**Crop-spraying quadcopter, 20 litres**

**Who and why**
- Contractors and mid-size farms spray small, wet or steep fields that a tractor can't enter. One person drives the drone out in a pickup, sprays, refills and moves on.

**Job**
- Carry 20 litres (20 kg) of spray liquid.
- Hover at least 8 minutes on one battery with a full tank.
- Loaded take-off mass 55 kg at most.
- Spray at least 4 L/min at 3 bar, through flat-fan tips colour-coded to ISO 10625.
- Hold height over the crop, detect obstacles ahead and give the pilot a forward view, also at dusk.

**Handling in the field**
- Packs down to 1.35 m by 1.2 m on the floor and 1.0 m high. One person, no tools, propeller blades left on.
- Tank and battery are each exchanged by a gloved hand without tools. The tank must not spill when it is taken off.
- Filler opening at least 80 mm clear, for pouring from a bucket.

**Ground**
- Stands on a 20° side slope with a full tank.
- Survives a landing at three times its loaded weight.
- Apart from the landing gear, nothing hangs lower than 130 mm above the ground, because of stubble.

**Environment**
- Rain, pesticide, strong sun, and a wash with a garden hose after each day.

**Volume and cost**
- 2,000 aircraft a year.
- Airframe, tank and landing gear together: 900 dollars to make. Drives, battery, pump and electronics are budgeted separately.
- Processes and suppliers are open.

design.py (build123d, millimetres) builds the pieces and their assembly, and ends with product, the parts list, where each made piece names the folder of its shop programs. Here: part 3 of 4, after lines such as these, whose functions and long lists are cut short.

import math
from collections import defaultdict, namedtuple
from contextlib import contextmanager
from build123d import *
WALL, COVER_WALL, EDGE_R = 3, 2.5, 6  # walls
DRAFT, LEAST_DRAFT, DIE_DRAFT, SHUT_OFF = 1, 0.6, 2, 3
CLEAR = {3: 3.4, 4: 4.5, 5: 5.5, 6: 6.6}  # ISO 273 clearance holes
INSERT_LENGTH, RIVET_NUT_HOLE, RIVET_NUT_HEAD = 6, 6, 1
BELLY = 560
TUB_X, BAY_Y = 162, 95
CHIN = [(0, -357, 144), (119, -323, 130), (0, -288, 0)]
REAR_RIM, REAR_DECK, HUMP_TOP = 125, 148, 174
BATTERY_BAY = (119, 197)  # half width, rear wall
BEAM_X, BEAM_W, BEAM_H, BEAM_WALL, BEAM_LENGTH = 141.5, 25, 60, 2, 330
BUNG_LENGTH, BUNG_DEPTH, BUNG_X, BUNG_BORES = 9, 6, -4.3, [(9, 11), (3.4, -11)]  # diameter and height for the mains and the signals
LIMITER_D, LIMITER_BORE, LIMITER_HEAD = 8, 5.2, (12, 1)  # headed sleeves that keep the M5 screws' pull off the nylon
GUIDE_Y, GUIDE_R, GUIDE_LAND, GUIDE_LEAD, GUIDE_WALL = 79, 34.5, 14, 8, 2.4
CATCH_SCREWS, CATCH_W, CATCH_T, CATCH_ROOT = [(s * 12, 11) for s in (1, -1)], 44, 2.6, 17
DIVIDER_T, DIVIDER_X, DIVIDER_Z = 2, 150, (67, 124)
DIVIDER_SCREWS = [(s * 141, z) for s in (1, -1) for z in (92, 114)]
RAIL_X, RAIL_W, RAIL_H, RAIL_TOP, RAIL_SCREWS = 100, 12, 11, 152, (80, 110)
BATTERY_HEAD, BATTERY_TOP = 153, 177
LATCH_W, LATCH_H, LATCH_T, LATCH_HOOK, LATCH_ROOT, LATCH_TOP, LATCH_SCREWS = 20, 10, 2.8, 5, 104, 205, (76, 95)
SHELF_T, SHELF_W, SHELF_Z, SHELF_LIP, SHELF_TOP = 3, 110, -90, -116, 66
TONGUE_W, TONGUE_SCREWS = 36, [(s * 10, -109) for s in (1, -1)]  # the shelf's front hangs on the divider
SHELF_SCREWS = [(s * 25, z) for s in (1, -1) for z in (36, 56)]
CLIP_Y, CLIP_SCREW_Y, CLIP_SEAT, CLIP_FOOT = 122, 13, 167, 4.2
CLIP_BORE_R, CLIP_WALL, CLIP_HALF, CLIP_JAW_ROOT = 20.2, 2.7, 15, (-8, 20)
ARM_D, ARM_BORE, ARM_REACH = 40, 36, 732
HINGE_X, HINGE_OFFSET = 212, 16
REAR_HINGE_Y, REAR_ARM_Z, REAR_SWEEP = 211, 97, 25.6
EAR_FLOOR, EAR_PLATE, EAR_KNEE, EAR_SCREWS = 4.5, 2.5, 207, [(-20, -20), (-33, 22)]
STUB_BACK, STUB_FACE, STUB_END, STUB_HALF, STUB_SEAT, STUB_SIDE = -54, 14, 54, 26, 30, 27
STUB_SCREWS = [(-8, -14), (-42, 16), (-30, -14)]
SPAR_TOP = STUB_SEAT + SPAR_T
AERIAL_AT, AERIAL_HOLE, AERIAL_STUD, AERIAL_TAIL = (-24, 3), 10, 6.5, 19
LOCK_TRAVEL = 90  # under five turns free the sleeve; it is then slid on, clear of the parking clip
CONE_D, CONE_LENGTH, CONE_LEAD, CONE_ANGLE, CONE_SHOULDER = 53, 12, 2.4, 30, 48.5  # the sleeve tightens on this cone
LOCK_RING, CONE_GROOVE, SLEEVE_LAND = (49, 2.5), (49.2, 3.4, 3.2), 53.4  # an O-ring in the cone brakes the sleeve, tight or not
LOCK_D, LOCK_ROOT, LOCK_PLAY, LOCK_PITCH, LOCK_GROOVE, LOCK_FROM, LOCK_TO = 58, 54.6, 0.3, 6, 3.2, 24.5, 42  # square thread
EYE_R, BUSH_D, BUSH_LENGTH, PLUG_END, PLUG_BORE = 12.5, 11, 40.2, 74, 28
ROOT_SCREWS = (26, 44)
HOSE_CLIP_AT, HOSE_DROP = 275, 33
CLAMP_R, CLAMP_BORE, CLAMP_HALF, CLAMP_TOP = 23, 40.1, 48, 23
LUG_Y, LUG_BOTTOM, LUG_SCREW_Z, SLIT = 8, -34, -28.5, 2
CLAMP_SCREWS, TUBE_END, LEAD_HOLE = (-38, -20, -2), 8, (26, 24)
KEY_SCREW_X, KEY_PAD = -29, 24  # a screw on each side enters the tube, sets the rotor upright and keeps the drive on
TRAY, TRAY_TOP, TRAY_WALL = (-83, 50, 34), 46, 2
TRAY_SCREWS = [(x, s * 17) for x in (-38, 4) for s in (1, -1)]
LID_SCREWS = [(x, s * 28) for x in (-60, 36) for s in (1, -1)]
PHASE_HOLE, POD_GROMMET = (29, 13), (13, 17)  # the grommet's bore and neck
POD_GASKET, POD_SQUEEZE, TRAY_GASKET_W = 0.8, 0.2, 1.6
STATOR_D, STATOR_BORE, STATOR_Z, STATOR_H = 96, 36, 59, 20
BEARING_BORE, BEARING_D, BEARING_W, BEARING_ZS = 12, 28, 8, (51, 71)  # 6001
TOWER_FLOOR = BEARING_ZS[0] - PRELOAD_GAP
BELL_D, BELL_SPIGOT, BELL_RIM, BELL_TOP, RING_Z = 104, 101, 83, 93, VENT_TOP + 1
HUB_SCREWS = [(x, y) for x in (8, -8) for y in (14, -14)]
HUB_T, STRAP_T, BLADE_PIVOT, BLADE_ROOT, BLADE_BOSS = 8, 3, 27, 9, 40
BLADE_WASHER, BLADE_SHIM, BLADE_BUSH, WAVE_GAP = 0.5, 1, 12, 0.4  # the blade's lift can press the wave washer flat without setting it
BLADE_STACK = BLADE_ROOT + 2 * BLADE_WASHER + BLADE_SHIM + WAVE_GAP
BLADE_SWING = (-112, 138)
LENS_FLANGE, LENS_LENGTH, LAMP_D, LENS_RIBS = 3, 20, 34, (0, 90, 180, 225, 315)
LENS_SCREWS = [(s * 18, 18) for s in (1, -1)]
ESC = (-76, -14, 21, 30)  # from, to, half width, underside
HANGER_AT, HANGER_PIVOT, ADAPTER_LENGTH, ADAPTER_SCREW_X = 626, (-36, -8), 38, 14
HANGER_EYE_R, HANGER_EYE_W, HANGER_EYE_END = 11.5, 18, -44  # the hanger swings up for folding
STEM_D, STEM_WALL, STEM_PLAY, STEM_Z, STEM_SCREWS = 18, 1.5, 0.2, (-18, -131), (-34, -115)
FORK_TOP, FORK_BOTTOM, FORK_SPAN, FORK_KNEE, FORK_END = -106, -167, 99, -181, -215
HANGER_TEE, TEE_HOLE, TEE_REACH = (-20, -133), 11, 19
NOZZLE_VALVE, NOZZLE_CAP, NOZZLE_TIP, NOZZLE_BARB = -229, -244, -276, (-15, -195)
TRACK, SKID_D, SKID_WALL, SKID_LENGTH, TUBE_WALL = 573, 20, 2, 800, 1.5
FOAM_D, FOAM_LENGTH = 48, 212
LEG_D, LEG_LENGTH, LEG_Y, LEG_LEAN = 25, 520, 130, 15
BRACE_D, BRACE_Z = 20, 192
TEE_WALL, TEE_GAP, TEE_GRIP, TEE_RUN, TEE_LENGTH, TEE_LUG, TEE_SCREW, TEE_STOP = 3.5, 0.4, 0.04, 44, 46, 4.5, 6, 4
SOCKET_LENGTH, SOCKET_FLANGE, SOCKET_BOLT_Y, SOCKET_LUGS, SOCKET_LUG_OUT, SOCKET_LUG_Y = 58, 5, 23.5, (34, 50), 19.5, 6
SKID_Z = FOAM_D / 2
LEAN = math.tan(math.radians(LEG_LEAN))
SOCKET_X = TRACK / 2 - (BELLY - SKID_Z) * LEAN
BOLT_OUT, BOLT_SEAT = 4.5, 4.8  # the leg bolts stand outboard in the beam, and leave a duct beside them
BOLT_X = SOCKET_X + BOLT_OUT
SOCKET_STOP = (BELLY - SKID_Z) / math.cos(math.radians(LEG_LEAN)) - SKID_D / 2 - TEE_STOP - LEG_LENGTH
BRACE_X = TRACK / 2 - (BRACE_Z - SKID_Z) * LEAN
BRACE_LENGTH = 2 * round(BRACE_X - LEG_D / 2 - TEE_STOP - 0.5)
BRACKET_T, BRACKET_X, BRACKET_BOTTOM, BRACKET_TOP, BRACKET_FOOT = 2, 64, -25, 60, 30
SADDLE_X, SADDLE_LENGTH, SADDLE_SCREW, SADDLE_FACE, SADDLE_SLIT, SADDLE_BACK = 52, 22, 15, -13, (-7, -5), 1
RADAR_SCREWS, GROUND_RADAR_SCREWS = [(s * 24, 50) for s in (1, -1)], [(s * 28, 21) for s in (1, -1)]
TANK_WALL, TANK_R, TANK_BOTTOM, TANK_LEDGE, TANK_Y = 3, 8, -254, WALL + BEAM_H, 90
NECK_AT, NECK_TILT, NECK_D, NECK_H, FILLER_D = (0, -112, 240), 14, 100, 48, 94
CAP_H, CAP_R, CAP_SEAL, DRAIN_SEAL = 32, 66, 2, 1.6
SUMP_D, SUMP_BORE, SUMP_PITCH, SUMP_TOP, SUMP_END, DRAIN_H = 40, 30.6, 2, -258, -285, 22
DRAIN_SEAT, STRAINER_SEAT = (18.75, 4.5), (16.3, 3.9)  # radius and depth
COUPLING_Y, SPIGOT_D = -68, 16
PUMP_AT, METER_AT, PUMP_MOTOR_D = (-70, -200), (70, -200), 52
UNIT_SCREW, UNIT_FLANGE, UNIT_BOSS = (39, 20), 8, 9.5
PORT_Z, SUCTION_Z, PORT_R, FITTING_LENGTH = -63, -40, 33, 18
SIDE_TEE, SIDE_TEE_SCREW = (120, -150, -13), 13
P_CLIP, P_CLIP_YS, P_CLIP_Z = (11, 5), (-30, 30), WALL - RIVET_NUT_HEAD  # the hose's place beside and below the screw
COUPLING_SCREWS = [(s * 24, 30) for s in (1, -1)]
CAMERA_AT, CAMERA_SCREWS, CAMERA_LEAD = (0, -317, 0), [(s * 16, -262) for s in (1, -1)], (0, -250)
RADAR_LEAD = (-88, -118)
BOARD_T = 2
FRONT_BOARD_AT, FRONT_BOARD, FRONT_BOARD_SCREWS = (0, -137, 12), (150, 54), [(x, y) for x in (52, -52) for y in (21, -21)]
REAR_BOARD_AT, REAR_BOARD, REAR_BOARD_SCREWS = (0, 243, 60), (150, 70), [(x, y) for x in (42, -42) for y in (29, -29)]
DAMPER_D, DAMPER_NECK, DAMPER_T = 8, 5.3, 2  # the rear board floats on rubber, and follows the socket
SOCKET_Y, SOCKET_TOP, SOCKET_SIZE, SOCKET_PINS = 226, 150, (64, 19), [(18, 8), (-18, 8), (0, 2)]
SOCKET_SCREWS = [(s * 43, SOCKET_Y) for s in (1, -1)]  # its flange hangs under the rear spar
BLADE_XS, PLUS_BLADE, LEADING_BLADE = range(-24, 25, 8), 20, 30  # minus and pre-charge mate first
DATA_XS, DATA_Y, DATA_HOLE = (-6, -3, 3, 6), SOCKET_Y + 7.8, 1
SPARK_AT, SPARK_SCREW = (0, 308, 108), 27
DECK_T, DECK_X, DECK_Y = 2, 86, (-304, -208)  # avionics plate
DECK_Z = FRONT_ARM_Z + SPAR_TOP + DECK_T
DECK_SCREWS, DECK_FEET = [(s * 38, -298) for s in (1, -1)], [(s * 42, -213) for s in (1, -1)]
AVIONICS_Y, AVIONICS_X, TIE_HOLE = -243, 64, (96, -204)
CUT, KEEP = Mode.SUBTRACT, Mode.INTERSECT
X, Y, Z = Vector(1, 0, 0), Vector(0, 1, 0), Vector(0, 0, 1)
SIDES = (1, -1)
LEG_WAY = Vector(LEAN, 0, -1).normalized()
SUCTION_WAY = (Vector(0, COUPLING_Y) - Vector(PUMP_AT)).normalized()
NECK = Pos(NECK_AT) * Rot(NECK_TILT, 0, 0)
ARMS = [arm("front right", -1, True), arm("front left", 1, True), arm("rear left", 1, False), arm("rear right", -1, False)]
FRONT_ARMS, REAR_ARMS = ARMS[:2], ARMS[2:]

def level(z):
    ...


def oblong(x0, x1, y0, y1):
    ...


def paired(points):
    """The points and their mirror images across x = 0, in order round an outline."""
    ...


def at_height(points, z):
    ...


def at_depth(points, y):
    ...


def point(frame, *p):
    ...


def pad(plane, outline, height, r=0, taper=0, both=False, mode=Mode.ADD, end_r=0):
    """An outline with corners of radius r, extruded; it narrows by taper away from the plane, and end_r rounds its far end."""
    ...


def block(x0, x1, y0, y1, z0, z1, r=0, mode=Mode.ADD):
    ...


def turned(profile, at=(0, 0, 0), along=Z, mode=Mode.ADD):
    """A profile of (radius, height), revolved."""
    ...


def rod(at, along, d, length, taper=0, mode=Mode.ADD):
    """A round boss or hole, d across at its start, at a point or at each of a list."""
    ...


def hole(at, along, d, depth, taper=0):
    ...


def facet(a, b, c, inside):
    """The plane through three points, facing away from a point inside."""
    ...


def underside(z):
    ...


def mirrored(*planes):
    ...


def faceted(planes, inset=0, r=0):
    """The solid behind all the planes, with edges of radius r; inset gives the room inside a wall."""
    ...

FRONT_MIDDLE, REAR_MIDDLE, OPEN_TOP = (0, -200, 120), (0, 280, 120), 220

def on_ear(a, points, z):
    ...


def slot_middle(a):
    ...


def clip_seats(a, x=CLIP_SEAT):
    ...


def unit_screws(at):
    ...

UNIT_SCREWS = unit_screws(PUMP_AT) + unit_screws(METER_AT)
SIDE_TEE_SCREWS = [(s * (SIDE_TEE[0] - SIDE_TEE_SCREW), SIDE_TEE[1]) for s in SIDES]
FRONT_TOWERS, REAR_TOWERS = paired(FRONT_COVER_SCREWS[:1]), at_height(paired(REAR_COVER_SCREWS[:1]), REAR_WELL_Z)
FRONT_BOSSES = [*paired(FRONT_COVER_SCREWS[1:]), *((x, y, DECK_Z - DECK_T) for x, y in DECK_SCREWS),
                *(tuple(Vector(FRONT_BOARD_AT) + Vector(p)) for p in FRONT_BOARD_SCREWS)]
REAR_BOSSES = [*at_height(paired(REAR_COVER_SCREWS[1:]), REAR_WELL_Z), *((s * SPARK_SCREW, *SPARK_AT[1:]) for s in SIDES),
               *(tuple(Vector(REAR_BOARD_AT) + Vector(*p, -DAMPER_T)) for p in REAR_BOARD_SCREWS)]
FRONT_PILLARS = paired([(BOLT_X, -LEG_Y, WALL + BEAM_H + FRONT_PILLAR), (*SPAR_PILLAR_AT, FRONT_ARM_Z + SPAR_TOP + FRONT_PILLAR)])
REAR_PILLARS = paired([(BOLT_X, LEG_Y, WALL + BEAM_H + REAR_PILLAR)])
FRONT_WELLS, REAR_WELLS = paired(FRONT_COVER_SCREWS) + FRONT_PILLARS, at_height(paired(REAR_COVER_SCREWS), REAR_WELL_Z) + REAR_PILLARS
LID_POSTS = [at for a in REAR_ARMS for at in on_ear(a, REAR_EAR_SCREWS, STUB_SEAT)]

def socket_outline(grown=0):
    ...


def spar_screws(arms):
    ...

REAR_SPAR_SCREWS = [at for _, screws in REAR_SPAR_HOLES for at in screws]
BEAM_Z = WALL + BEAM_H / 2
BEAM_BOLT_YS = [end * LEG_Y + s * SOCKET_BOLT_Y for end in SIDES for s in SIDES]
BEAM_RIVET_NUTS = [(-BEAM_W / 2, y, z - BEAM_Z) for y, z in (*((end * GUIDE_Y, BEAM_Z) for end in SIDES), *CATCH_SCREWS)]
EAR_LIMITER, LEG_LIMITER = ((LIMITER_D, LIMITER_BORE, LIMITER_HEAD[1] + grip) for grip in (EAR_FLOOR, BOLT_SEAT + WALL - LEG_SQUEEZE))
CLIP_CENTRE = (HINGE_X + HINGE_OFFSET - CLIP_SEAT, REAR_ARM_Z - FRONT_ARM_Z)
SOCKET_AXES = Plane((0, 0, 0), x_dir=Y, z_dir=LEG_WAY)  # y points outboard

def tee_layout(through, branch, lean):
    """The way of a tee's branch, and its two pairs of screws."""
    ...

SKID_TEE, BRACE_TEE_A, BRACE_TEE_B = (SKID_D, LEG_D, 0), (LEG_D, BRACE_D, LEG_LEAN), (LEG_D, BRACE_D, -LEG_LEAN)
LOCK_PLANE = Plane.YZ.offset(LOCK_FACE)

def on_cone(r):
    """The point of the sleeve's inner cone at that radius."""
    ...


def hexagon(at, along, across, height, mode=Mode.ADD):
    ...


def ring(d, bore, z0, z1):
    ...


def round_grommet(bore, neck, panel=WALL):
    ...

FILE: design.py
def make_pod_grommet():
    return round_grommet(*POD_GROMMET)


# Bought units

def make_stator():
    r = STATOR_D / 2
    with BuildPart() as stator:
        with BuildSketch(level(STATOR_Z)):
            Circle(r)
            with PolarLocations(r - 6, 36, start_angle=5):
                Rectangle(14, 1.2, mode=CUT)
            with PolarLocations(27, 6):
                Circle(5, mode=CUT)
            Circle(STATOR_BORE / 2, mode=CUT)
        extrude(amount=STATOR_H)
        with BuildSketch(level(STATOR_Z - 3)):
            with PolarLocations(r - 7, 36):
                Rectangle(10, 4.8)
        extrude(amount=STATOR_H + 6)
    return stator.part


def make_magnet_ring():
    with BuildPart() as rotor:
        turned(oblong(BELL_SPIGOT / 2, BELL_D / 2, RING_Z, BELL_RIM))
        with BuildSketch(level(STATOR_Z)):
            with PolarLocations(STATOR_D / 2 + 1.6, 42):
                Rectangle(2.2, 5.6)
        extrude(amount=STATOR_H)
    return rotor.part


def make_motor_controller():
    with BuildPart() as esc:
        block(ESC[0], ESC[1], -ESC[2], ESC[2], ESC[3] + 5, TRAY_TOP, 2)
        for y in (-10, 0, 10):
            rod((ESC[0] + 3, y, ESC[3] + 4), X, 9, 28)
    return esc.part


def make_battery():
    z, top, back = BATTERY_HEAD, BATTERY_TOP, BATTERY_BAY[1] - 6.5
    with BuildPart() as pack:
        block(-116, 116, BAY_Y + 1, back, SHELF_Z, z, 8)
        chamfer(pack.edges().group_by(Axis.Z)[0], 6)
        for s in SIDES:
            half = RAIL_W / 2 + 0.3
            block(s * RAIL_X - half, s * RAIL_X + half, BAY_Y, BAY_Y + RAIL_H + 0.3, SHELF_Z, z, mode=CUT)
            pad(level(SHELF_Z), oblong(s * RAIL_X - half - 3, s * RAIL_X + half + 3, BAY_Y - 9, BAY_Y + RAIL_H + 3.3), 16, taper=12, mode=CUT)
            pad(Plane.YZ.offset(s * 68), [(back - 1, -20), (BATTERY_BAY[1] - 0.5, 20), (BATTERY_BAY[1] - 0.5, 120), (back - 1, 120)], 6, both=True)  # runners, beside the shelf
        pad(level(z), paired([(116, BAY_Y + 1), (116, 188), (98, 196), (98, 224), (56, SOCKET_Y + 18)]), top - z, 5, 4)
        block(-LATCH_W / 2 - 4, LATCH_W / 2 + 4, BAY_Y, BAY_Y + LATCH_H + 0.5, SHELF_Z, top, mode=CUT)
        pad(Plane.XZ.offset(-132), paired([(92, top), (70, top + 28)]), -24, 3)
        pad(Plane.XZ.offset(-132), paired([(70, top), (58, top + 19)]), -24, mode=CUT)
        for x in BLADE_XS:
            tip = z - (PLUS_BLADE if x > 0 else LEADING_BLADE)
            pad(Plane.XZ.offset(-SOCKET_Y), [(x + u, v) for u, v in paired([(0.3, tip), (1, tip + 2), (1, z)])], 5, both=True)
        rod([(x, DATA_Y, z) for x in DATA_XS], -Z, 1.5, 12)
        rod((70, 175, top), Z, 14, 1.5)
        for x in range(-48, 49, 8):
            for ends in ((110, 128), (160, 186)):
                block(x - 1.5, x + 1.5, *ends, top - 1.5, top, mode=CUT)
        screws = at_height(paired([(106, 106), (106, 180)]), top)
        hole(screws, -Z, 8, 3)
        rod([Vector(p) - Z * 3 for p in screws], Z, 5.5, 2, 15)
    return pack.part


def make_battery_socket():
    """Each blade is gripped by two leaves, which have room to follow it."""
    spar, floor, reach = REAR_ARM_Z + STUB_SEAT, BATTERY_HEAD - LEADING_BLADE - 3, SOCKET_SCREWS[0][0] + 6
    with BuildPart() as socket:
        pad(level(SOCKET_TOP), socket_outline(), REAR_BOARD_AT[2] + BOARD_T - SOCKET_TOP, 3)
        block(-reach, reach, SOCKET_Y - 8, SOCKET_Y + 8, spar - 8, spar, 4)
        hole(at_height(SOCKET_SCREWS, spar), -Z, 4, 8)
        for x in BLADE_XS:
            for left, right, low in ((-1.02, 1.02, floor), (-3, -1.6, floor), (1.6, 3, floor), (-3, 3, SOCKET_TOP - 2)):
                block(x + left, x + right, SOCKET_Y - 6.2, SOCKET_Y + 6.2, low, SOCKET_TOP, mode=CUT)
        hole([(x, DATA_Y, SOCKET_TOP) for x in DATA_XS], -Z, 2.4, 12)
    return socket.part


def make_anti_spark_module():
    with BuildPart() as module:
        block(-21, 21, -10, 10, 0, 14, 2)
        block(-SPARK_SCREW - 4, SPARK_SCREW + 4, -4.5, 4.5, 0, 2, 2)
        for s in SIDES:
            hole((s * SPARK_SCREW, 0, 0), Z, CLEAR[3], 2)
    return module.part


REAR_SOCKETS = ("satellite", "front right", "battery", "radar", "pump", "flow", "rear drives", "front left")
SIGNAL_Z, COAX_X = 7, 8
AVIONICS = {  # x on the plate, size, sockets (x, 1 at the rear or -1 at the front)
    "Flight controller": (0, (72, 50, 18), {**{name: (8.2 * (k - 3.5), 1) for k, name in enumerate(REAR_SOCKETS)}, "5 V": (-24, -1), "radio": (24, -1)}),
    "Power module": (-AVIONICS_X, (30, 50, 15), {"12 V": (-6, -1), "5 V": (6, -1)}),
    "Receiver": (AVIONICS_X, (34, 50, 15), {"radio": (-6, -1), "12 V": (6, -1), "camera": (-8, 1)}),
}


def signal_pins(socket):
    return 6 if socket == "5 V" else 4


def avionics_case(piece, fins=0):
    _, (width, length, height), sockets = AVIONICS[piece]
    with BuildPart() as case:
        block(-width / 2, width / 2, -length / 2, length / 2, 0, height, 3)
        chamfer(case.edges().group_by(Axis.Z)[-1], 1)
        for k in range(fins):
            x = 4 * (k - (fins - 1) / 2)
            block(x - 1, x + 1, -length / 2, length / 2, height - 2, height, mode=CUT)
        for name, (x, face) in sockets.items():  # JST GH
            half = 0.8 + 1.25 * signal_pins(name) / 2
            block(x - half, x + half, face * length / 2, face * (length / 2 - 3.5), SIGNAL_Z - 2.3, SIGNAL_Z + 2.3, mode=CUT)
    return case.part


def make_flight_controller():
    return avionics_case("Flight controller")


def make_power_module():
    return avionics_case("Power module", 5)


def make_receiver():
    with BuildPart() as receiver:
        add(avionics_case("Receiver", 6))
        turned(oblong(1, 2.4, 0, 1.2), (COAX_X, 25, SIGNAL_Z), -Y, CUT)  # U.FL
    return receiver.part


AERIAL_FOOT = [(0, -AERIAL_TAIL), (2.5, -AERIAL_TAIL), (2.5, -AERIAL_STUD), (4, -AERIAL_STUD), (4, 0)]  # stud and strain relief


def make_aerial():
    with BuildPart() as aerial:
        turned([*AERIAL_FOOT, (11, 0), (11, 3), (7, 5), (7, 45), (15, 47), (15, 56), (11, 59), (10.5, 108), (8.5, 111), (0, 111)])
    return aerial.part


def make_satellite_receiver():  # its mast lifts the compass clear of the drives' leads
    with BuildPart() as puck:
        turned([*AERIAL_FOOT, (11, 0), (11, 3), (5, 6), (5, 90), (16, 95), (16, 104), (14, 108), (8, 110), (0, 110)])
    return puck.part


def panel_nut(across, d, height):
    with BuildPart() as nut:
        hexagon((0, 0, 0), Z, across, height)
        hole((0, 0, 0), Z, d, height)
    return nut.part


def make_aerial_nut():
    return panel_nut(11, 8, 2.5)


CAMERA_EYES = [(-32, 19), (0, 15), (32, 19)]  # x, diameter


def make_camera():
    """Its origin is the middle of its face."""
    with BuildPart() as camera:
        with BuildSketch(Plane.XZ):
            SlotOverall(108, 42)
        extrude(amount=-36)
        fillet(camera.edges().group_by(Axis.Y)[0], 5)
        block(-24, 24, 20, 76, -9, 0, 5)
        add(Pos(-Vector(CAMERA_AT)) * faceted([underside(0), *mirrored(facet(*CHIN, FRONT_MIDDLE).offset(1))]), mode=CUT)
        rod(Vector(CAMERA_LEAD) - CAMERA_AT, Z, 10, WALL + 2)
        for x, d in CAMERA_EYES:
            hole((x, 0, 0), Y, d + 5, 1.5, 30)
            hole((x, 0, 0), Y, d, 4)
        for place in CAMERA_SCREWS:
            hole(Vector(place) - CAMERA_AT, -Z, 3, 8)
    return camera.part


def eye_glass(d):
    with BuildPart() as glass:
        turned([(0, 0), (d / 2, 0), (d / 2, 2.5), (d / 3, 4), (0, 4.8)])
    return glass.part


def make_camera_lamp():
    return eye_glass(CAMERA_EYES[0][1])


def make_camera_lens():
    return eye_glass(CAMERA_EYES[1][1])


BRACKET_FACE, BRACKET_SOLE = SADDLE_FACE - BRACKET_T, BRACKET_BOTTOM - BRACKET_T / 2


def make_obstacle_radar():
    with BuildPart() as radar:
        pad(Plane.XZ.offset(-BRACKET_FACE), oblong(-39, 39, -11, 65), 21, 6, 4)
        for x, z in RADAR_SCREWS:
            hole((x, BRACKET_FACE, z), -Y, 4, 8)
    return radar.part


def make_terrain_radar():
    with BuildPart() as radar:
        pad(level(BRACKET_SOLE), oblong(-48, 48, -34, 30), -18, 6, 4)
        for x, y in GROUND_RADAR_SCREWS:
            hole((x, y, BRACKET_SOLE), -Z, 4, 8)
    return radar.part


PORT_THREAD = (13.16, 1.337, 9)  # G1/4: diameter, pitch, length
PUMP_PORTS, METER_PORTS = [(SUCTION_WAY, SUCTION_Z), (X, PORT_Z)], [(-X, PORT_Z), (Y, PORT_Z)]


def flange_and_ports(ports):
    x, y = (size + 5 for size in UNIT_SCREW)
    block(-32, 32, -32, 32, -UNIT_FLANGE, 0, 7)
    block(-x, x, -y, y, -UNIT_FLANGE, 0, 5)
    hole(at_height(unit_screws((0, 0)), 0), -Z, CLEAR[4], UNIT_FLANGE)
    for way, z in ports:
        rod(Z * z, way, 21, PORT_R)
    for way, z in ports:
        hole(Z * z + way * (PORT_R - PORT_THREAD[2] - 1), way, PORT_THREAD[0], 15)
        hole(Z * z - way * 3, way, 8, PORT_R)


def make_pump():
    with BuildPart() as pump:
        turned([(0, -80), (20, -80), (22, -76), (29, -76), (29, -8), (PUMP_MOTOR_D / 2, -8), (PUMP_MOTOR_D / 2, 57), (23, 60), (0, 60)])
        block(-31, 31, -31, 31, -75, -53, 10)
        rod([(i * 23, k * 23, -75) for i in SIDES for k in SIDES], -Z, 7, 3)
        flange_and_ports(PUMP_PORTS)
        hole((0, 0, -69), Z, 36, 35)
        turned([(0, -30), (20, -30), (20, -10), (4.03, -10), (4.03, 2), (14.5, 2), (14.5, 42), (4.03, 42), (4.03, 60), (0, 60)], mode=CUT)
    return pump.part


def make_pump_rotor():
    with BuildPart() as rotor:
        turned([(0, -27), (4, -27), (4, 2.1), (14, 2.1), (14, 41.9), (4, 41.9), (4, 59), (0, 59)])
        rod((2, 0, -25), Z, 26, 9)
    return rotor.part


def make_flow_meter():
    with BuildPart() as meter:
        turned([(0, -79), (17, -79), (19, -75), (27, -75), (30, -72), (30, -52), (26, -49), (26, 0), (5, 0), (5, WALL + 2), (0, WALL + 2)])
        for place in PolarLocations(28, 4, start_angle=45).locations:
            rod(place.position + Z * -74, Z, 9, 24)
        flange_and_ports(METER_PORTS)
        hole((0, 0, -69), Z, 30, 12)
    return meter.part


def make_hose_fitting():
    with BuildPart() as fitting:
        turned([(0, -PORT_THREAD[2]), (PORT_THREAD[0] / 2, -PORT_THREAD[2]), (PORT_THREAD[0] / 2, 0), (9, 0), (9, 14), (7.5, 14), (7.5, 15.5), (10.5, 15.5), (10.5, FITTING_LENGTH), (0, FITTING_LENGTH)])
        hexagon((0, 0, 0), Z, 19, 6)
        hole((0, 0, -10), Z, 8, 30)
    return fitting.part


def push_in_ends(*ways):
    for way in ways:
        turned([(0, 0), (5.5 + 0.2 * abs(way.X), 0), (5.5 + 0.2 * abs(way.X), 7), (7.2, 8), (7.2, 16), (5.5, 16), (5.5, 17), (7.5, 17), (7.5, TEE_REACH), (0, TEE_REACH)], along=way)
    for way in ways:
        hole((0, 0, 0), way, 5.6 + 0.4 * abs(way.X), TEE_REACH)

def make_main_tee():
    """Its origin is the middle of the run; the threaded branch points to -y."""
    face = METER_AT[1] + PORT_R - SIDE_TEE[1]
    with BuildPart() as tee:
        rod((0, 0, 0), -Y, 11, -face)
        hexagon((0, face, 0), Y, 17, 6)
        rod((0, face, 0), -Y, PORT_THREAD[0], PORT_THREAD[2])
        push_in_ends(X, -X)
        hole((0, 1, 0), -Y, 7, 30)
    return tee.part


def make_side_tee():
    """The run lies along x and the branch points down; the foot stands off to +y."""
    with BuildPart() as tee:
        block(-5, 5, 0, SIDE_TEE_SCREW + 5, -SIDE_TEE[2] - 3, -SIDE_TEE[2], 2)
        block(-5, 5, -2, 2, 0, -SIDE_TEE[2])
        push_in_ends(X, -X, -Z)
        hole((0, SIDE_TEE_SCREW, 0), Z, CLEAR[3], -SIDE_TEE[2])
    return tee.part


HANGER_TEE_BACK = -HANGER_TEE[0] - HANGER_EYE_R


def make_hanger_tee():
    with BuildPart() as tee:
        pad(Plane.XZ, oblong(-5, 5, -TEE_HOLE - 5, 0), -HANGER_TEE_BACK, 2)
        push_in_ends(X, -X, Z)
        hole((0, 0, -TEE_HOLE), Y, CLEAR[3], HANGER_TEE_BACK)
    return tee.part


NOZZLE_TOP = FORK_KNEE - 3


def nozzle_body(side):
    """Its post sits in the fork, beside the waterway; the anti-drip valve points along x, away from the stem."""
    y, z = NOZZLE_BARB
    with BuildPart() as nozzle:
        turned([(0, FORK_END - 5), (8, FORK_END - 5), (8, FORK_END), (6.3, FORK_END), (6.3, NOZZLE_TOP), (0, NOZZLE_TOP)])
        turned([(0, NOZZLE_CAP - 9), (8, NOZZLE_CAP - 9), (8, NOZZLE_CAP), (9.5, NOZZLE_CAP), (9.5, FORK_END - 0.5), (5, FORK_END - 0.5), (5, z - 1), (0, z - 1)], Y * y)
        hexagon((0, y, z), -Z, 10.4, 11)  # the union nut that clamps the hose on the barb
        turned([(2.45, z), (2.9, z - 3), (2.6, z - 3), (2.6, z - 9), (4.1, z - 9), (4.1, z)], Y * y, mode=CUT)
        block(-5, 5, y, 0, FORK_END - 5, FORK_END - 0.5)
        turned([(0, 0), (8, 0), (8, 11), (13, 13), (16, 15), (16, 29), (11, 38), (0, 39)], (0, y, NOZZLE_VALVE), side * X)
        hole([(side * 16, y + p.position.X, NOZZLE_VALVE + p.position.Y) for p in PolarLocations(17, 8, start_angle=22.5).locations], side * X, 5, 18)
        hole((0, 0, NOZZLE_TOP), -Z, 4, 10)
        hole((0, y, z), -Z, 4, z - NOZZLE_TIP)
    return nozzle.part


def make_nozzle_body_right():
    return nozzle_body(1)


def make_nozzle_body_left():
    return nozzle_body(-1)


def make_nozzle_cap():
    with BuildPart() as cap:
        turned([(0.6, NOZZLE_TIP), (5, NOZZLE_TIP), (7, NOZZLE_TIP + 5), (11, NOZZLE_TIP + 9), (13, NOZZLE_TIP + 16), (13, NOZZLE_CAP - 3), (10, NOZZLE_CAP), (8, NOZZLE_CAP), (8, NOZZLE_CAP - 10), (2.3, NOZZLE_CAP - 10), (2.3, NOZZLE_TIP + 4)])
        for s in SIDES:
            pad(Plane.YZ, [(s * 9, NOZZLE_CAP - 5), (s * 19, NOZZLE_CAP - 10), (s * 19, NOZZLE_TIP + 7), (s * 9, NOZZLE_TIP + 9)], 2, 2, both=True)
    return cap.part


COUPLING_TOP, COUPLING_PORT, COUPLING_BORE, COUPLING_SEAL, SPIGOT_TOP = 48, 17, 19, (25, 13.2, 38, 41), 92
BARB_BORE = 6.4


def barb(tip):
    """The outline of a barb for hose of 8 mm bore, up to its tip."""
    return [(4.1, tip - 14), (4.1, tip - 10), (4.6, tip - 10), (4.1, tip - 5), (4.6, tip - 5), (3.9, tip), (BARB_BORE / 2, tip)]


def make_tank_coupling():
    back = -BAY_Y - COUPLING_Y
    with BuildPart() as coupling:
        rod((0, 0, SUCTION_Z - 12), Z, 26, COUPLING_TOP - SUCTION_Z + 12)
        rod(Z * COUPLING_TOP, -Z, 30, 16)
        block(-31, 31, back, back + 4, 20, 40)
        block(-8, 8, back, 0, 20, 40)
        rod(Z * SUCTION_Z, -SUCTION_WAY, 20, COUPLING_PORT)
        turned([(0, SUCTION_Z - 6), (5, SUCTION_Z - 6), (5, 24), (COUPLING_BORE / 2, 28), (COUPLING_BORE / 2, COUPLING_TOP - 5), (13.5, COUPLING_TOP), (0, COUPLING_TOP)], mode=CUT)
        add(ring(*COUPLING_SEAL), mode=CUT)
        hole(Z * SUCTION_Z, -SUCTION_WAY, 8, COUPLING_PORT)
        hole(Z * SUCTION_Z - SUCTION_WAY * COUPLING_PORT, SUCTION_WAY, PORT_THREAD[0], PORT_THREAD[2] + 1)
        for x, z in COUPLING_SCREWS:
            hole((x, back, z), Y, CLEAR[4], 4)
    return coupling.part


def make_coupling_seal():
    """Only this lip touches the spigot, which can float and tilt in it."""
    return ring(*COUPLING_SEAL)


def make_tank_spigot():
    with BuildPart() as spigot:
        turned([(BARB_BORE / 2, 30), (5.5, 30), (7, 33), (7, TANK_LEDGE - 4), (11.5, TANK_LEDGE - 4), (11.5, TANK_LEDGE), (SPIGOT_D / 2, TANK_LEDGE), (SPIGOT_D / 2, TANK_LEDGE + 12), *barb(SPIGOT_TOP)])
    return spigot.part


def make_spigot_nut():
    return panel_nut(20, SPIGOT_D, 5)


STRAINER_H = 56


def make_strainer():
    with BuildPart() as strainer:
        rod(Z * 2.5, Z, 2 * STRAINER_SEAT[0] + 0.1, 3)
        hole([place.position for place in PolarLocations(17, 6).locations], Z, 9, 6)
        turned([(0, 2.5), (12, 2.5), (12, 36), *barb(STRAINER_H), (BARB_BORE / 2, 40.5), (10.5, 35), (10.5, 5), (0, 5)])
        for z in range(9, 34, 3):
            for s in SIDES:
                block(s * 2, s * 13, -13, 13, z, z + 1, mode=CUT)
    return strainer.part


def make_breather():
    with BuildPart() as breather:
        turned([(1, -5), (5, -5), (7, -1), (7, 0), (6, 0), (6, WALL), (12, WALL), (11, WALL + 3), (1, WALL + 4)])
    return breather.part


# The line. Each copy gets its place, its body and its step as it is fitted.

places, bodies = defaultdict(list), defaultdict(list, frame=[])
joins, joints, stops, limbs, followers, order = [], [], [], [], [], []
benches = [order]
BODY = Pos(0, 0, BELLY)


def heading(frame, way):
    return point(frame, *Vector(way)) - frame.position


def numbers(vector):
    return [round(v, 4) for v in vector]


def facing(frame, at, out, x=None):
    """A place in the frame whose z points along out."""
    return frame * Plane(Vector(at), x_dir=x, z_dir=out).location


def place(piece, at, body="frame"):
    places[piece].append(at)
    bodies[body].append(f"{piece}-{len(places[piece])}")
    return bodies[body][-1]


def put(copies, way=None, travel=0):
    """way: where the copies come from, or a list of moves from their place outward."""
    how = {} if way is None else {"path": [numbers(move) for move in way]} if isinstance(way, list) else {"from": numbers(way), "travel": travel}
    benches[-1].append({"put": copies, **how})


def fit(piece, at, way=None, travel=0, body="frame", join=None):
    copy = place(piece, at, body)
    put([copy], way, travel)
    if join:
        joins.append([copy, *join])
    return copy


def fit_all(piece, frame, points, out, travel, body="frame", join=None):
    """Copies that stand on the points and come in along their own axis."""
    copies = [place(piece, facing(frame, p, out), body) for p in points]
    put(copies, heading(frame, out), travel)
    joins.extend([copy, *join] for copy in copies if join)
    return copies


def screw(piece, frame, points, out, body="frame", grip=None, reach=1):
    """Screws whose heads bear at the points; with a grip, locknuts that far behind."""
    # A screw without a locknut gets threadlocker
    d, length = piece.split(" M")[1].split("x")
    copies = fit_all(piece, frame, points, out, int(length) + 1, body)
    if grip:
        fit_all(f"Locknut M{d}", frame, [Vector(p) - out * grip for p in points], -out, int(length) - grip + reach, body)
    return copies


@contextmanager
def aside(name, way, travel=0):
    """A group that is built on a bench of its own, and then fitted."""
    benches.append([])
    yield
    steps = benches.pop()
    benches[-1].append({"group": name, "steps": steps})
    put([f"@{name}"], way, travel)


def joint(name, kind, on, frame, axis, **more):
    joints.append({"name": name, "type": kind, "on": on, "moves": name, "at": numbers(frame.position), "axis": numbers(heading(frame, axis)), **more})


def springy(name, copy, frame, box, root, axis, angle):
    """The part of a copy that lies in the box bends about its root."""
    limbs.append({"name": name, "of": copy, "box": [numbers(corner) for corner in box], "at": numbers(point(frame, root)), "axis": numbers(heading(frame, axis)), "range": [0, angle]})


def hinge_frame(a):
    """The arm's frame, turned over where the arm folds clockwise."""
    return BODY * a.frame * Rot(0 if a.hand > 0 else 180, 0, 0)


def drive_frame(a):
    return BODY * a.frame * Pos(ARM_REACH, 0, 0)


def adapter_frame(a):
    return BODY * a.frame * Pos(HANGER_AT, 0, 0) * Rot(0, 0, 0 if a.hand > 0 else 180)


def hanger_frame(a):
    return adapter_frame(a) * Pos(0, *HANGER_PIVOT)


def leg_frame(side, end):
    return BODY * Pos(side * SOCKET_X, end * LEG_Y, 0) * Rot(0, 0, 0 if side > 0 else 180)


def brace_frame(end):
    return Pos(0, end * LEG_Y, BRACE_Z) * Rot(0, 0, 0 if end < 0 else 180)


def fit_tub(piece, bosses, arms):
    tub = fit(piece, BODY)
    fit_all("Insert M3", BODY, bosses, Z, 10, join=(tub, "press"))  # all inserts are knurled and heat-set
    for a in arms:
        fit_all("Insert M4", BODY, clip_seats(a), X * a.side, 10, join=(tub, "press"))
        fit("Hinge stub", hinge_frame(a), heading(a.frame, X), 90)
        heads = on_ear(a, STUB_SCREWS, -STUB_SEAT - EAR_LIMITER[2])
        for at in heads:
            fit("Ear limiter", BODY * Pos(at), -Z, 10, join=(tub, "press"))
        screw("Button screw M5x14", BODY, heads, -Z)


def guide_seats(side, off=0):
    return [(side * (BEAM_X - BEAM_W / 2 - off), end * GUIDE_Y, BEAM_Z) for end in SIDES]


def beam_frame(side):
    return BODY * Pos(side * BEAM_X, 0, BEAM_Z) * Rot(0, 0, 90 - side * 90)


def fit_beam(side):
    frame = beam_frame(side)
    with aside(f"beam {side}", Y, 80):
        beam = fit("Side beam", frame)
        fit_all("Rivet nut", frame, BEAM_RIVET_NUTS, -X, 12, join=(beam, "crimp"))  # upset behind the wall
        fit_all("Rivet nut", frame, [(0, y, -BEAM_H / 2) for y in P_CLIP_YS], -Z, 12, join=(beam, "crimp"))
        fit_all("Crush sleeve", BODY, [(side * BOLT_X, y, WALL + BEAM_WALL) for y in BEAM_BOLT_YS], Z, BEAM_H)


def fit_tank_guides(side):
    inward = X * -side
    for end, seat in zip(SIDES, guide_seats(side)):
        fit("Tank guide", facing(BODY, seat, inward, Z * -side * end), inward, 20)
    fit_all("Button screw M4x14", BODY, guide_seats(side, RIVET_NUT_HEAD + WALL), inward, 50)
    frame = facing(BODY, (side * (BEAM_X - BEAM_W / 2), 0, 0), inward.cross(Z), inward)
    catch, name = fit("Tank catch", frame, inward, 20), f"tank catch {'left' if side > 0 else 'right'}"
    screw("Button screw M4x14", frame, [(RIVET_NUT_HEAD + CATCH_T, z, y) for y, z in CATCH_SCREWS], X)
    springy(name, catch, frame, ((0, CATCH_ROOT, -CATCH_W), (12, BEAM_H, CATCH_W)), (RIVET_NUT_HEAD + CATCH_T / 2, CATCH_ROOT, 0), Z, 6.5)
    followers.append({"joint": name, "between": [name, "Tank-1"], "toward": -1})


def fit_frame():
    # Spar and beams are bedded in silicone where they pass the tubs' walls; the beads are not drawn
    fit_tub("Front tub", FRONT_TOWERS + FRONT_BOSSES, FRONT_ARMS)
    fit_all("Insert M4", BODY, at_height(UNIT_SCREWS, 0), -Z, 10, join=("Front tub-1", "press"))
    fit("Front spar", BODY, X, 440)
    screw("Countersunk screw M5x14", BODY, spar_screws(FRONT_ARMS), Z)
    for side in SIDES:
        fit_beam(side)
    with aside("rear body", Y, 80):
        fit_tub("Rear tub", REAR_TOWERS + REAR_BOSSES, REAR_ARMS)
        fit_all("Insert M4", BODY, LID_POSTS, Z, 10, join=("Rear tub-1", "press"))
        fit("Battery shelf", BODY, -Z, 80)
        screw("Button screw M4x14", BODY, at_depth(SHELF_SCREWS, BATTERY_BAY[1] - SHELF_T), -Y, grip=SHELF_T + 3.95)
    for side in SIDES:
        fit_tank_guides(side)


UNLATCHED = 4.5


def fit_divider():
    upright = BODY * Plane((0, BAY_Y, 0), x_dir=-X, z_dir=Y).location
    with aside("divider", -Y, 20):
        fit("Divider", upright * Pos(0, 0, -DIVIDER_T))
        for piece, x, heights in (("Battery guide", RAIL_X, RAIL_SCREWS), ("Battery guide", -RAIL_X, RAIL_SCREWS), ("Battery latch", 0, LATCH_SCREWS)):
            with aside(f"{piece.lower()} {x}", Y, 20):
                copy = fit(piece, upright * Pos(x, 0, 0))
                fit_all("Insert M4", upright, [(x, z, 0) for z in heights], -Z, 10, join=(copy, "press"))
            screw("Button screw M4x8", upright, [(x, z, -DIVIDER_T) for z in heights], -Z)
    springy("battery latch", "Battery latch-1", upright, ((-LATCH_W, LATCH_ROOT + 2, 0), (LATCH_W, LATCH_TOP + 1, 20)), (0, LATCH_ROOT + 2, LATCH_H - LATCH_T / 2), -X, UNLATCHED)
    screw("Button screw M4x12", BODY, at_depth(TONGUE_SCREWS, BAY_Y - DIVIDER_T), -Y, grip=DIVIDER_T + SHELF_T)
    screw("Button screw M4x12", BODY, at_depth(DIVIDER_SCREWS, BAY_Y - DIVIDER_T), -Y, grip=DIVIDER_T + 3.5)


def fit_tee(halves, frame, size, tubes):
    """Lays the second half on and draws the tee shut."""
    second = fit(halves[1], frame, heading(frame, Z), 30)
    joins.extend([half, piece, "clamp"] for half in (halves[0], second) for piece in tubes)
    for out, places_in_plan in zip((Z, -Z), tee_layout(*size)[1]):
        for at in places_in_plan:
            fit_all("Tapping screw", frame, [at + out * TEE_LUG], out, 45)


def fit_landing_gear():
    legs = {}
    for end in (-1, 1):
        for side in SIDES:
            frame = leg_frame(side, end)
            socket = fit("Leg socket", frame, -Z, 20)
            seat, bolts = BOLT_SEAT + LIMITER_HEAD[1], [(BOLT_OUT, s * SOCKET_BOLT_Y) for s in SIDES]
            for at in at_height(bolts, -seat):
                fit("Leg limiter", frame * Pos(at), -Z, 10)
            fit_all("Leg washer", frame, at_height(bolts, WALL + BEAM_H), Z, 70)
            screw("Cap screw M5x80", frame, at_height(bolts, -seat), -Z, grip=seat + WALL + BEAM_H + 1, reach=70)
            legs[side, end] = fit("Leg", facing(frame, LEG_WAY * SOCKET_STOP, LEG_WAY), heading(frame, LEG_WAY), 60, join=(socket, "clamp"))
            lugs = [SOCKET_AXES.from_local_coords((-side * SOCKET_LUG_Y, SOCKET_LUG_OUT, along)) for along in SOCKET_LUGS]
            screw("Cap screw M4x18", frame, lugs, Y * -side, grip=2 * SOCKET_LUG_Y)
        tees = {side: Plane((side * BRACE_X, end * LEG_Y, BRACE_Z), x_dir=(-side, 0, -LEAN), z_dir=Y * side).location for side in SIDES}
        frame = brace_frame(end)
        with aside(f"brace {end}", Y * end, 40):
            brace = fit("Brace", facing(frame, X * -BRACE_LENGTH / 2, X))
            for s in SIDES:
                fit("Radar saddle", frame * Pos(s * SADDLE_X, 0, 0), heading(frame, X * s), BRACE_LENGTH / 2, join=(brace, "clamp"))
            with aside(f"radar bracket {end}", heading(frame, -Y), 60):
                fit("Radar bracket", frame)
                if end < 0:
                    fit("Terrain radar", frame, -Z, 20)
                    screw("Button screw M4x8", frame, at_height(GROUND_RADAR_SCREWS, BRACKET_SOLE + BRACKET_T), Z)
                    fit("Obstacle radar", frame, -Y, 20)
                    screw("Button screw M4x8", frame, at_depth(RADAR_SCREWS, BRACKET_FACE + BRACKET_T), Y)
            screw("Button screw M4x16", frame, [(i * SADDLE_X, BRACKET_FACE, k * SADDLE_SCREW) for i in SIDES for k in SIDES], -Y)
        for side in SIDES:
            first = fit("Brace tee half B", tees[side] * Rot(180, 0, 0), Y * -side, 30)
            fit_tee((first, "Brace tee half A"), tees[side], BRACE_TEE_A, (legs[side, end], brace))
    for side in SIDES:
        out = Vector(side, 0, LEAN).normalized()
        tees = {end: Plane((side * TRACK / 2, end * LEG_Y, SKID_Z), x_dir=(-side * LEAN, 0, 1), z_dir=out).location for end in SIDES}
        first = {end: fit("Skid tee half", tees[end] * Rot(180, 0, 0), -out, 30) for end in SIDES}
        skid = fit("Skid", facing(Pos(), (side * TRACK / 2, -SKID_LENGTH / 2, SKID_Z), Y), out, 40)
        for end in SIDES:
            fit_tee((first[end], "Skid tee half"), tees[end], SKID_TEE, (legs[side, end], skid))
            fit_all("Skid sleeve", Pos(), [(side * TRACK / 2, end * (SKID_LENGTH / 2 - FOAM_LENGTH), SKID_Z)], Y * end, FOAM_LENGTH + 5,
                    join=(skid, "press"))  # stretched on


def port(at, way, z, reach=PORT_R):
    return Vector(*at, z) + way * reach


def fit_spray_set():
    # Pump and meter are pushed onto their hose on the bench and go in as one; the coupling is then pushed onto the suction hose.
    with aside("pump set", -Z, 70):
        put([place("Pump", BODY * Pos(PUMP_AT)), place("Pump rotor", BODY * Pos(PUMP_AT), "pump")])
        for way, z in PUMP_PORTS:
            fit_all("Hose fitting", BODY, [port(PUMP_AT, way, z)], way, 12)
        with aside("flow meter", X, 40):
            fit("Flow meter", BODY * Pos(METER_AT))
            fit_all("Hose fitting", BODY, [port(METER_AT, *METER_PORTS[0])], -X, 12)
            fit("Main tee", BODY * Pos(METER_AT[0], SIDE_TEE[1], PORT_Z), Y, 12)
    joint("pump", "hinge", "frame", BODY * Pos(PUMP_AT), Z)  # its eccentric rocks a diaphragm, which is not drawn
    screw("Button screw M4x14", BODY, at_height(UNIT_SCREWS, -UNIT_FLANGE), -Z)  # pump, meter and camera bring their own flange gaskets
    with aside("coupling", SUCTION_WAY, 30):
        put([place(piece, BODY * Pos(0, COUPLING_Y, 0)) for piece in ("Tank coupling", "Coupling seal")])
        fit_all("Hose fitting", BODY, [port((0, COUPLING_Y), -SUCTION_WAY, SUCTION_Z, COUPLING_PORT)], -SUCTION_WAY, 12)
    screw("Button screw M4x14", BODY, at_depth(COUPLING_SCREWS, 4 - BAY_Y), Y, grip=7.7)
    for side in SIDES:
        fit("Side tee", BODY * Pos(side * SIDE_TEE[0], *SIDE_TEE[1:]) * Rot(0, 0, side * 90), -Z, 20)
        for y in P_CLIP_YS:
            fit("P-clip", BODY * Pos(side * BEAM_X, y, P_CLIP_Z) * Rot(0, 0, 90 - side * 90), -Z, 10)
        screw("Button screw M4x14", BODY, [(side * BEAM_X, y, P_CLIP_Z - 2) for y in P_CLIP_YS], -Z)
    screw("Button screw M3x12", BODY, at_height(SIDE_TEE_SCREWS, WALL), Z, grip=WALL + 3)


def bung_frame(side, end):
    """The mains lie high at the rear and low at the front."""
    return facing(BODY, (side * BEAM_X, end * ((BEAM_LENGTH + BUNG_LENGTH) / 2 - BUNG_DEPTH), BEAM_Z), Y * -side * end, X * side)


def fit_electrics():
    frame = BODY * Pos(CAMERA_AT)
    eyes = [place("Camera lamp" if x else "Camera lens", facing(frame, (x, 4, 0), -Y)) for x, _ in CAMERA_EYES]
    put([place("Camera", frame), *eyes], -Z, 40)
    screw("Button screw M3x10", BODY, at_height(CAMERA_SCREWS, WALL), Z)
    fit("Grommet", BODY * Pos(RADAR_LEAD), Z, 10, join=("Front tub-1", "snap"))
    fit("Front board", BODY * Pos(FRONT_BOARD_AT), Z, 120)
    with aside("rear board", Z, 80):
        board = fit("Rear board", BODY * Pos(REAR_BOARD_AT))
        fit("Battery socket", BODY, Z, 10, join=(board, "solder"))
        for at in REAR_BOARD_SCREWS:
            fit("Board damper", BODY * Pos(REAR_BOARD_AT) * Pos(at), -Z, 10, join=(board, "snap"))
    screw("Button screw M3x8", BODY * Pos(FRONT_BOARD_AT), at_height(FRONT_BOARD_SCREWS, BOARD_T), Z)
    screw("Button screw M3x12", BODY * Pos(REAR_BOARD_AT), at_height(REAR_BOARD_SCREWS, BOARD_T + DAMPER_T), Z)
    fit("Anti-spark module", BODY * Pos(SPARK_AT), Z, 40)
    screw("Button screw M3x8", BODY * Pos(SPARK_AT), [(s * SPARK_SCREW, 0, 2) for s in SIDES], Z)
    plate = fit("Avionics plate", BODY * Pos(0, 0, DECK_Z - DECK_T), Z, 150)
    screw("Button screw M3x8", BODY, at_height(DECK_SCREWS + DECK_FEET, DECK_Z), Z)
    for piece, (x, _, _) in AVIONICS.items():
        fit(piece, BODY * Pos(x, AVIONICS_Y, DECK_Z), Z, 70, join=(plate, "glue"))  # on adhesive foam pads
    for k, side in enumerate(SIDES, 1):
        for end in SIDES:
            fit("Beam bung", bung_frame(side, end), Y * end, BUNG_DEPTH + 1, join=(f"Side beam-{k}", "press"))


def fit_motor(a, limb, rotor):
    frame = drive_frame(a)
    base, inner_rings = fit("Motor base", frame, body=limb), []
    fit("Pod grommet", frame * Pos(*PHASE_HOLE, TRAY_TOP), Z, 10, limb, (base, "snap"))
    fit("Preload washer", frame * Pos(0, 0, TOWER_FLOOR), Z, 35, limb)
    for z in BEARING_ZS:  # the washer preloads the pair while the retaining compound round the outer rings cures
        inner_rings.append(place("Bearing inner ring", frame * Pos(0, 0, z), rotor))
        outer_ring = place("Bearing outer ring", frame * Pos(0, 0, z), limb)
        put([outer_ring, inner_rings[-1]], Z, 35)
        joins.append([outer_ring, base, "glue"])
        if z == BEARING_ZS[0]:
            fit("Bearing spacer", frame * Pos(0, 0, z + BEARING_W), Z, 30, rotor)
    fit("Circlip", frame * Pos(0, 0, BEARING_ZS[1] + BEARING_W), Z, 10, limb, (base, "snap"))
    fit("Stator", frame, Z, 30, limb, (base, "glue"))
    with aside(f"bell {a.name}", Z, 45):  # an anvil in the tower's foot backs the inner rings while the shaft is pressed in
        bell = fit("Motor bell", frame, body=rotor)
        shaft = fit("Motor shaft", frame, Z, 45, rotor, (bell, "press"))
        joins.extend([inner, shaft, "press"] for inner in inner_rings)
        fit("Magnet ring", frame, -Z, 35, rotor, (bell, "glue"))
    fit("Thrust washer", frame * Pos(0, 0, BEARING_ZS[0]), -Z, 10, rotor)
    screw("Button screw M5x10", frame, [(0, 0, BEARING_ZS[0] - 1.2)], -Z, rotor)
    fit("Motor controller", frame, -Z, 20, limb, (base, "glue"))  # potted against the finned base


def fit_drive(a, limb, arm_tube):
    frame, out = drive_frame(a), heading(a.frame, X)
    with aside(f"drive {a.name}", out, 100):
        fit("Arm clamp", frame, body=limb, join=(arm_tube, "clamp"))
        tray = fit("Controller tray", frame, Z, 20, limb)
        screw("Button screw M4x8", frame, at_height(TRAY_SCREWS, CLAMP_TOP + TRAY_WALL), Z, limb)
        fit("Pod grommet", frame * Pos(LEAD_HOLE[0], 0, CLAMP_TOP), Z, 30, limb, (tray, "snap"))
        fit("Tray gasket", frame * Pos(0, 0, TRAY_TOP - POD_GASKET), Z, 10, limb, (tray, "glue"))
        with aside(f"motor {a.name}", Z, 30):
            fit_motor(a, limb, f"rotor {a.name}")
        screw("Cap screw M4x28", frame, at_height(LID_SCREWS, CLAMP_TOP), -Z, limb)
        tip = frame * Plane.YZ.offset(CLAMP_HALF + POD_GASKET).location
        with aside(f"lamp {a.name}", out, 20):
            lens = fit("Lamp lens", tip, body=limb)
            fit("Lamp board", tip, -out, 10, limb, (lens, "glue"))
            fit("Lamp gasket", tip * Pos(0, 0, -POD_GASKET - POD_SQUEEZE), -out, 10, limb, (lens, "glue"))
        screw("Button screw M3x8", tip, at_height(LENS_SCREWS, LENS_FLANGE), Z, limb)
    screw("Cap screw M4x16", frame, [(x, LUG_Y, LUG_SCREW_Z) for x in CLAMP_SCREWS], Y, limb)
    for s in SIDES:
        screw("Button screw M4x6", frame, [(KEY_SCREW_X, s * KEY_PAD, 0)], Y * s, limb)


def fit_hanger(a, limb, adapter):
    frame, hanger, r = hanger_frame(a), f"hanger {a.name}", HANGER_EYE_R
    with aside(hanger, heading(frame, -Y), 40):
        fit("Hanger stem", frame, body=hanger)
        eye = fit("Hanger eye", frame, Z, 30, hanger)
        screw("Cap screw M3x30", frame, [(r - 0.1, 0, STEM_SCREWS[0])], X, hanger, 2 * r - 0.2)
        fit("Hanger fork", frame, -Z, 30, hanger)
        screw("Cap screw M3x30", frame, [(r, 0, STEM_SCREWS[1])], X, hanger, 2 * r)
        fit("Hanger tee", frame * Pos(0, *HANGER_TEE), heading(frame, -Y), 20, hanger)
        screw("Cap screw M3x40", frame, [(0, HANGER_TEE[0], HANGER_TEE[1] - TEE_HOLE)], -Y, hanger, r - HANGER_TEE[0])
        for s, piece in ((1, "Nozzle body right"), (-1, "Nozzle body left")):
            fit(piece, frame * Pos(s * FORK_SPAN, 0, 0), -Z, 40, hanger)
            fit("Nozzle cap", frame * Pos(s * FORK_SPAN, NOZZLE_BARB[0], 0), -Z, 15, hanger)
        screw("Button screw M4x12", frame, [(s * FORK_SPAN, 0, FORK_KNEE) for s in SIDES], Z, hanger)
        washers = [copy for s in SIDES for copy in fit_all("Friction washer", frame, [X * s * HANGER_EYE_W / 2], X * s, 10, hanger)]
    screw("Button screw M5x45", frame, [X * ADAPTER_LENGTH / 2], X, limb, ADAPTER_LENGTH)
    joint(hanger, "hinge", limb, frame, -X, range=[0, 90], holds_by=[washers[0], adapter])
    stops.extend({"joint": hanger, "at": angle, "between": [adapter, eye]} for angle in (0, 90))


UNLOCKED = 360 * LOCK_TRAVEL / LOCK_PITCH


def partner(a):
    return next(b for b in ARMS if b.side == a.side and b is not a)


def before_folding(a):
    """A rear arm crosses over the front one, with its hanger up; the front arm follows."""
    if a.front:
        return {**before_folding(partner(a)), f"arm {partner(a).name}": partner(a).fold, f"lock {a.name}": UNLOCKED}
    return {f"hanger {a.name}": 90, f"lock {a.name}": UNLOCKED}


def fit_arm(a, k):
    frame, flat, limb, lock = hinge_frame(a), BODY * a.frame, f"arm {a.name}", f"lock {a.name}"
    out = heading(frame, X)
    clip = f"Parking clip-{ARMS.index(partner(a)) + 1}"
    joint(limb, "hinge", "frame", frame * Pos(0, HINGE_OFFSET, 0), Z, range=[0, a.fold], after=before_folding(a))
    stops.extend([{"joint": limb, "at": 0, "between": [f"Arm tube-{k}", f"Hinge stub-{k}"]}, {"joint": limb, "at": a.fold, "between": [f"Arm tube-{k}", clip]}])
    with aside(limb, heading(frame, Y), 70):
        root = fit("Root fitting", frame, body=limb)
        fit("Pivot bush", frame * Pos(0, HINGE_OFFSET, -BUSH_LENGTH / 2), heading(frame, -Z), 45, limb, (root, "press"))
        arm_tube = fit("Arm tube", frame, out, 70, limb, (root, "glue"))
        screw("Button screw M4x6", frame, [(x, ARM_D / 2, 0) for x in ROOT_SCREWS], Y, limb)
        seat = frame * LOCK_PLANE.offset(on_cone(CONE_D / 2 - CONE_LEAD)[1] - CONE_LENGTH).location
        cone = fit("Lock cone", seat, out, ARM_REACH, limb, (arm_tube, "glue"))
        brake = fit("Lock ring", seat * Pos(0, 0, CONE_GROOVE[1] + CONE_GROOVE[2] / 2), out, ARM_REACH, limb, (cone, "snap"))
    head = Z if a.front else -Z
    screw("Button screw M8x65", flat, [Y * a.hand * HINGE_OFFSET + head * STUB_HALF], head, grip=2 * STUB_HALF)
    fit("Lock sleeve", frame * LOCK_PLANE.location, out, ARM_REACH, lock)
    benches[-1][-1].update(lead=LOCK_PITCH, at=numbers(frame.position))
    joint(lock, "screw", limb, frame, X, range=[0, UNLOCKED], pitch=LOCK_PITCH, comes_out=True, holds_by=[brake, f"Lock sleeve-{k}"])
    stops.append({"joint": lock, "at": 0, "between": [f"Lock sleeve-{k}", f"Lock cone-{k}"]})
    if a.front:
        fit("Hose clip", flat * Plane.YZ.offset(HOSE_CLIP_AT).location, out, 480, limb, (arm_tube, "press"))  # stretched on
    adapter = fit("Nozzle adapter", adapter_frame(a), out, 140, limb, (arm_tube, "clamp"))
    screw("Cap screw M4x16", adapter_frame(a), [(s * ADAPTER_SCREW_X, LUG_Y, LUG_SCREW_Z) for s in SIDES], Y, limb)
    fit_hanger(a, limb, adapter)
    fit_drive(a, limb, arm_tube)
    joint(f"rotor {a.name}", "hinge", limb, drive_frame(a), Z * -a.hand)


def fit_parking_clip(a):
    up = Z if a.front else -Z
    seat = sum(map(Vector, clip_seats(a)), Vector()) / 2
    frame = facing(BODY, seat, (X * a.side).cross(up), X * a.side)
    clip = fit("Parking clip", frame, X * a.side, 30)
    for s, which in zip(SIDES, ("far", "near")):
        jaw, root = f"{which} clip jaw {a.name}", Vector(CLIP_CENTRE) + (CLIP_JAW_ROOT[0], s * CLIP_JAW_ROOT[1])
        springy(jaw, clip, frame, (root - (0, 10, CLIP_HALF + 1), root + (42, 10, CLIP_HALF + 1)), root, Z * s, 13)
        followers.append({"joint": jaw, "between": [jaw, f"Arm tube-{ARMS.index(partner(a)) + 1}"], "toward": -1})
    screw("Button screw M4x10", BODY, clip_seats(a, CLIP_SEAT + CLIP_FOOT - CLIP_SCREW_Y * math.tan(math.radians(LEAST_DRAFT))), X * a.side)


def aerial_frame(a):
    return BODY * a.frame * Pos(AERIAL_AT[0], a.hand * AERIAL_AT[1], SPAR_TOP + EAR_PLATE)


def grommet(a):
    return f"{'Front' if a.front else 'Rear'} grommet"


def fit_covers():
    for a, plate, aerial in zip(FRONT_ARMS, ("Right ear plate", "Left ear plate"), ("Satellite receiver", "Aerial")):
        with aside(plate.lower(), Z, 130):
            fit(plate, BODY)
            fit(aerial, aerial_frame(a), Z, AERIAL_TAIL + 1)
            fit_all("Aerial nut", aerial_frame(a), [Z * -EAR_PLATE], -Z, AERIAL_TAIL)
        screw("Button screw M3x8", BODY, on_ear(a, EAR_SCREWS, SPAR_TOP + EAR_PLATE), Z)
    for a in ARMS:
        fit(grommet(a), facing(BODY, slot_middle(a), X * a.side, Y * a.side), X * -a.side, 10, join=("Front tub-1" if a.front else "Rear tub-1", "snap"))
    for piece, tops in (("Front pillar", FRONT_PILLARS), ("Rear pillar", REAR_PILLARS)):
        fit_all(piece, BODY, tops, Z, 10)
    fit("Front gasket", BODY, Z, 20, join=("Front tub-1", "glue"))  # gaskets and seals are self-adhesive
    fit("Front cover", BODY, Z, 80)
    screw("Cap screw M3x8", BODY, [(x, y, z + 2) for x, y, z in FRONT_WELLS], Z)
    fit("Rear gasket", BODY * Pos(0, 0, REAR_RIM), Z, 40, join=("Rear tub-1", "glue"))
    spar = fit("Rear spar", BODY, Z, 40)
    screw("Countersunk screw M5x14", BODY, spar_screws(REAR_ARMS), Z)
    screw("Button screw M4x14", BODY, REAR_SPAR_SCREWS, Z)
    for s in SIDES:
        fit("Spar seal", BODY * Plane.YZ.offset(s * (TUB_X - 3)).location, Z, 10, join=(spar, "glue"))
    fit("Socket seal", BODY, Z, 25, join=("Battery socket-1", "press"))  # stretched on
    fit("Rear cover", BODY, Z, 60)
    screw("Cap screw M3x8", BODY, [(x, y, z + 2) for x, y, z in REAR_WELLS], Z)

def fit_propeller(a):
    rotor, hub = f"rotor {a.name}", drive_frame(a) * Rot(0, 0, 90)
    fit("Hub plate", hub * Pos(0, 0, BELL_TOP), Z, 10, rotor)
    screw("Countersunk screw M4x14", hub, at_height(HUB_SCREWS, BELL_TOP + HUB_T), Z, rotor)
    for n in (1, 2):
        name, pivot = f"blade {n} {a.name}", hub * Rot(0, 0, 180 * n) * Pos(BLADE_PIVOT, 0, BELL_TOP + HUB_T)
        fit("Blade bush", pivot, Z, 10, rotor)
        washer = fit("Blade washer", pivot, Z, 15, rotor)
        copy = fit("Blade CW" if a.hand > 0 else "Blade CCW", pivot * Pos(0, 0, BLADE_WASHER + BLADE_ROOT / 2), Z, 30, name)
        fit("Blade washer", pivot * Pos(0, 0, BLADE_WASHER + BLADE_ROOT), Z, 10, rotor)
        fit("Blade shim", pivot * Pos(0, 0, 2 * BLADE_WASHER + BLADE_ROOT), Z, 10, rotor)
        fit("Wave washer", pivot * Pos(0, 0, BLADE_STACK - WAVE_GAP), Z, 10, rotor)
        joint(name, "hinge", rotor, pivot, Z * -a.hand, range=list(BLADE_SWING), holds_by=[washer, copy])
    top = BELL_TOP + HUB_T + BLADE_STACK
    fit("Hub strap", hub * Pos(0, 0, top), Z, 10, rotor)
    screw("Button screw M6x22", hub, [(s * BLADE_PIVOT, 0, top + STRAP_T) for s in SIDES], Z, rotor)


def blades_folded(arms):
    return {f"blade {n} {a.name}": 84 * a.hand * (3 - 2 * n) for a in arms for n in (1, 2)}


CAP = NECK * Pos(0, 0, NECK_H + CAP_SEAL)
DRAIN = Pos(0, 0, SUMP_END - DRAIN_SEAL)
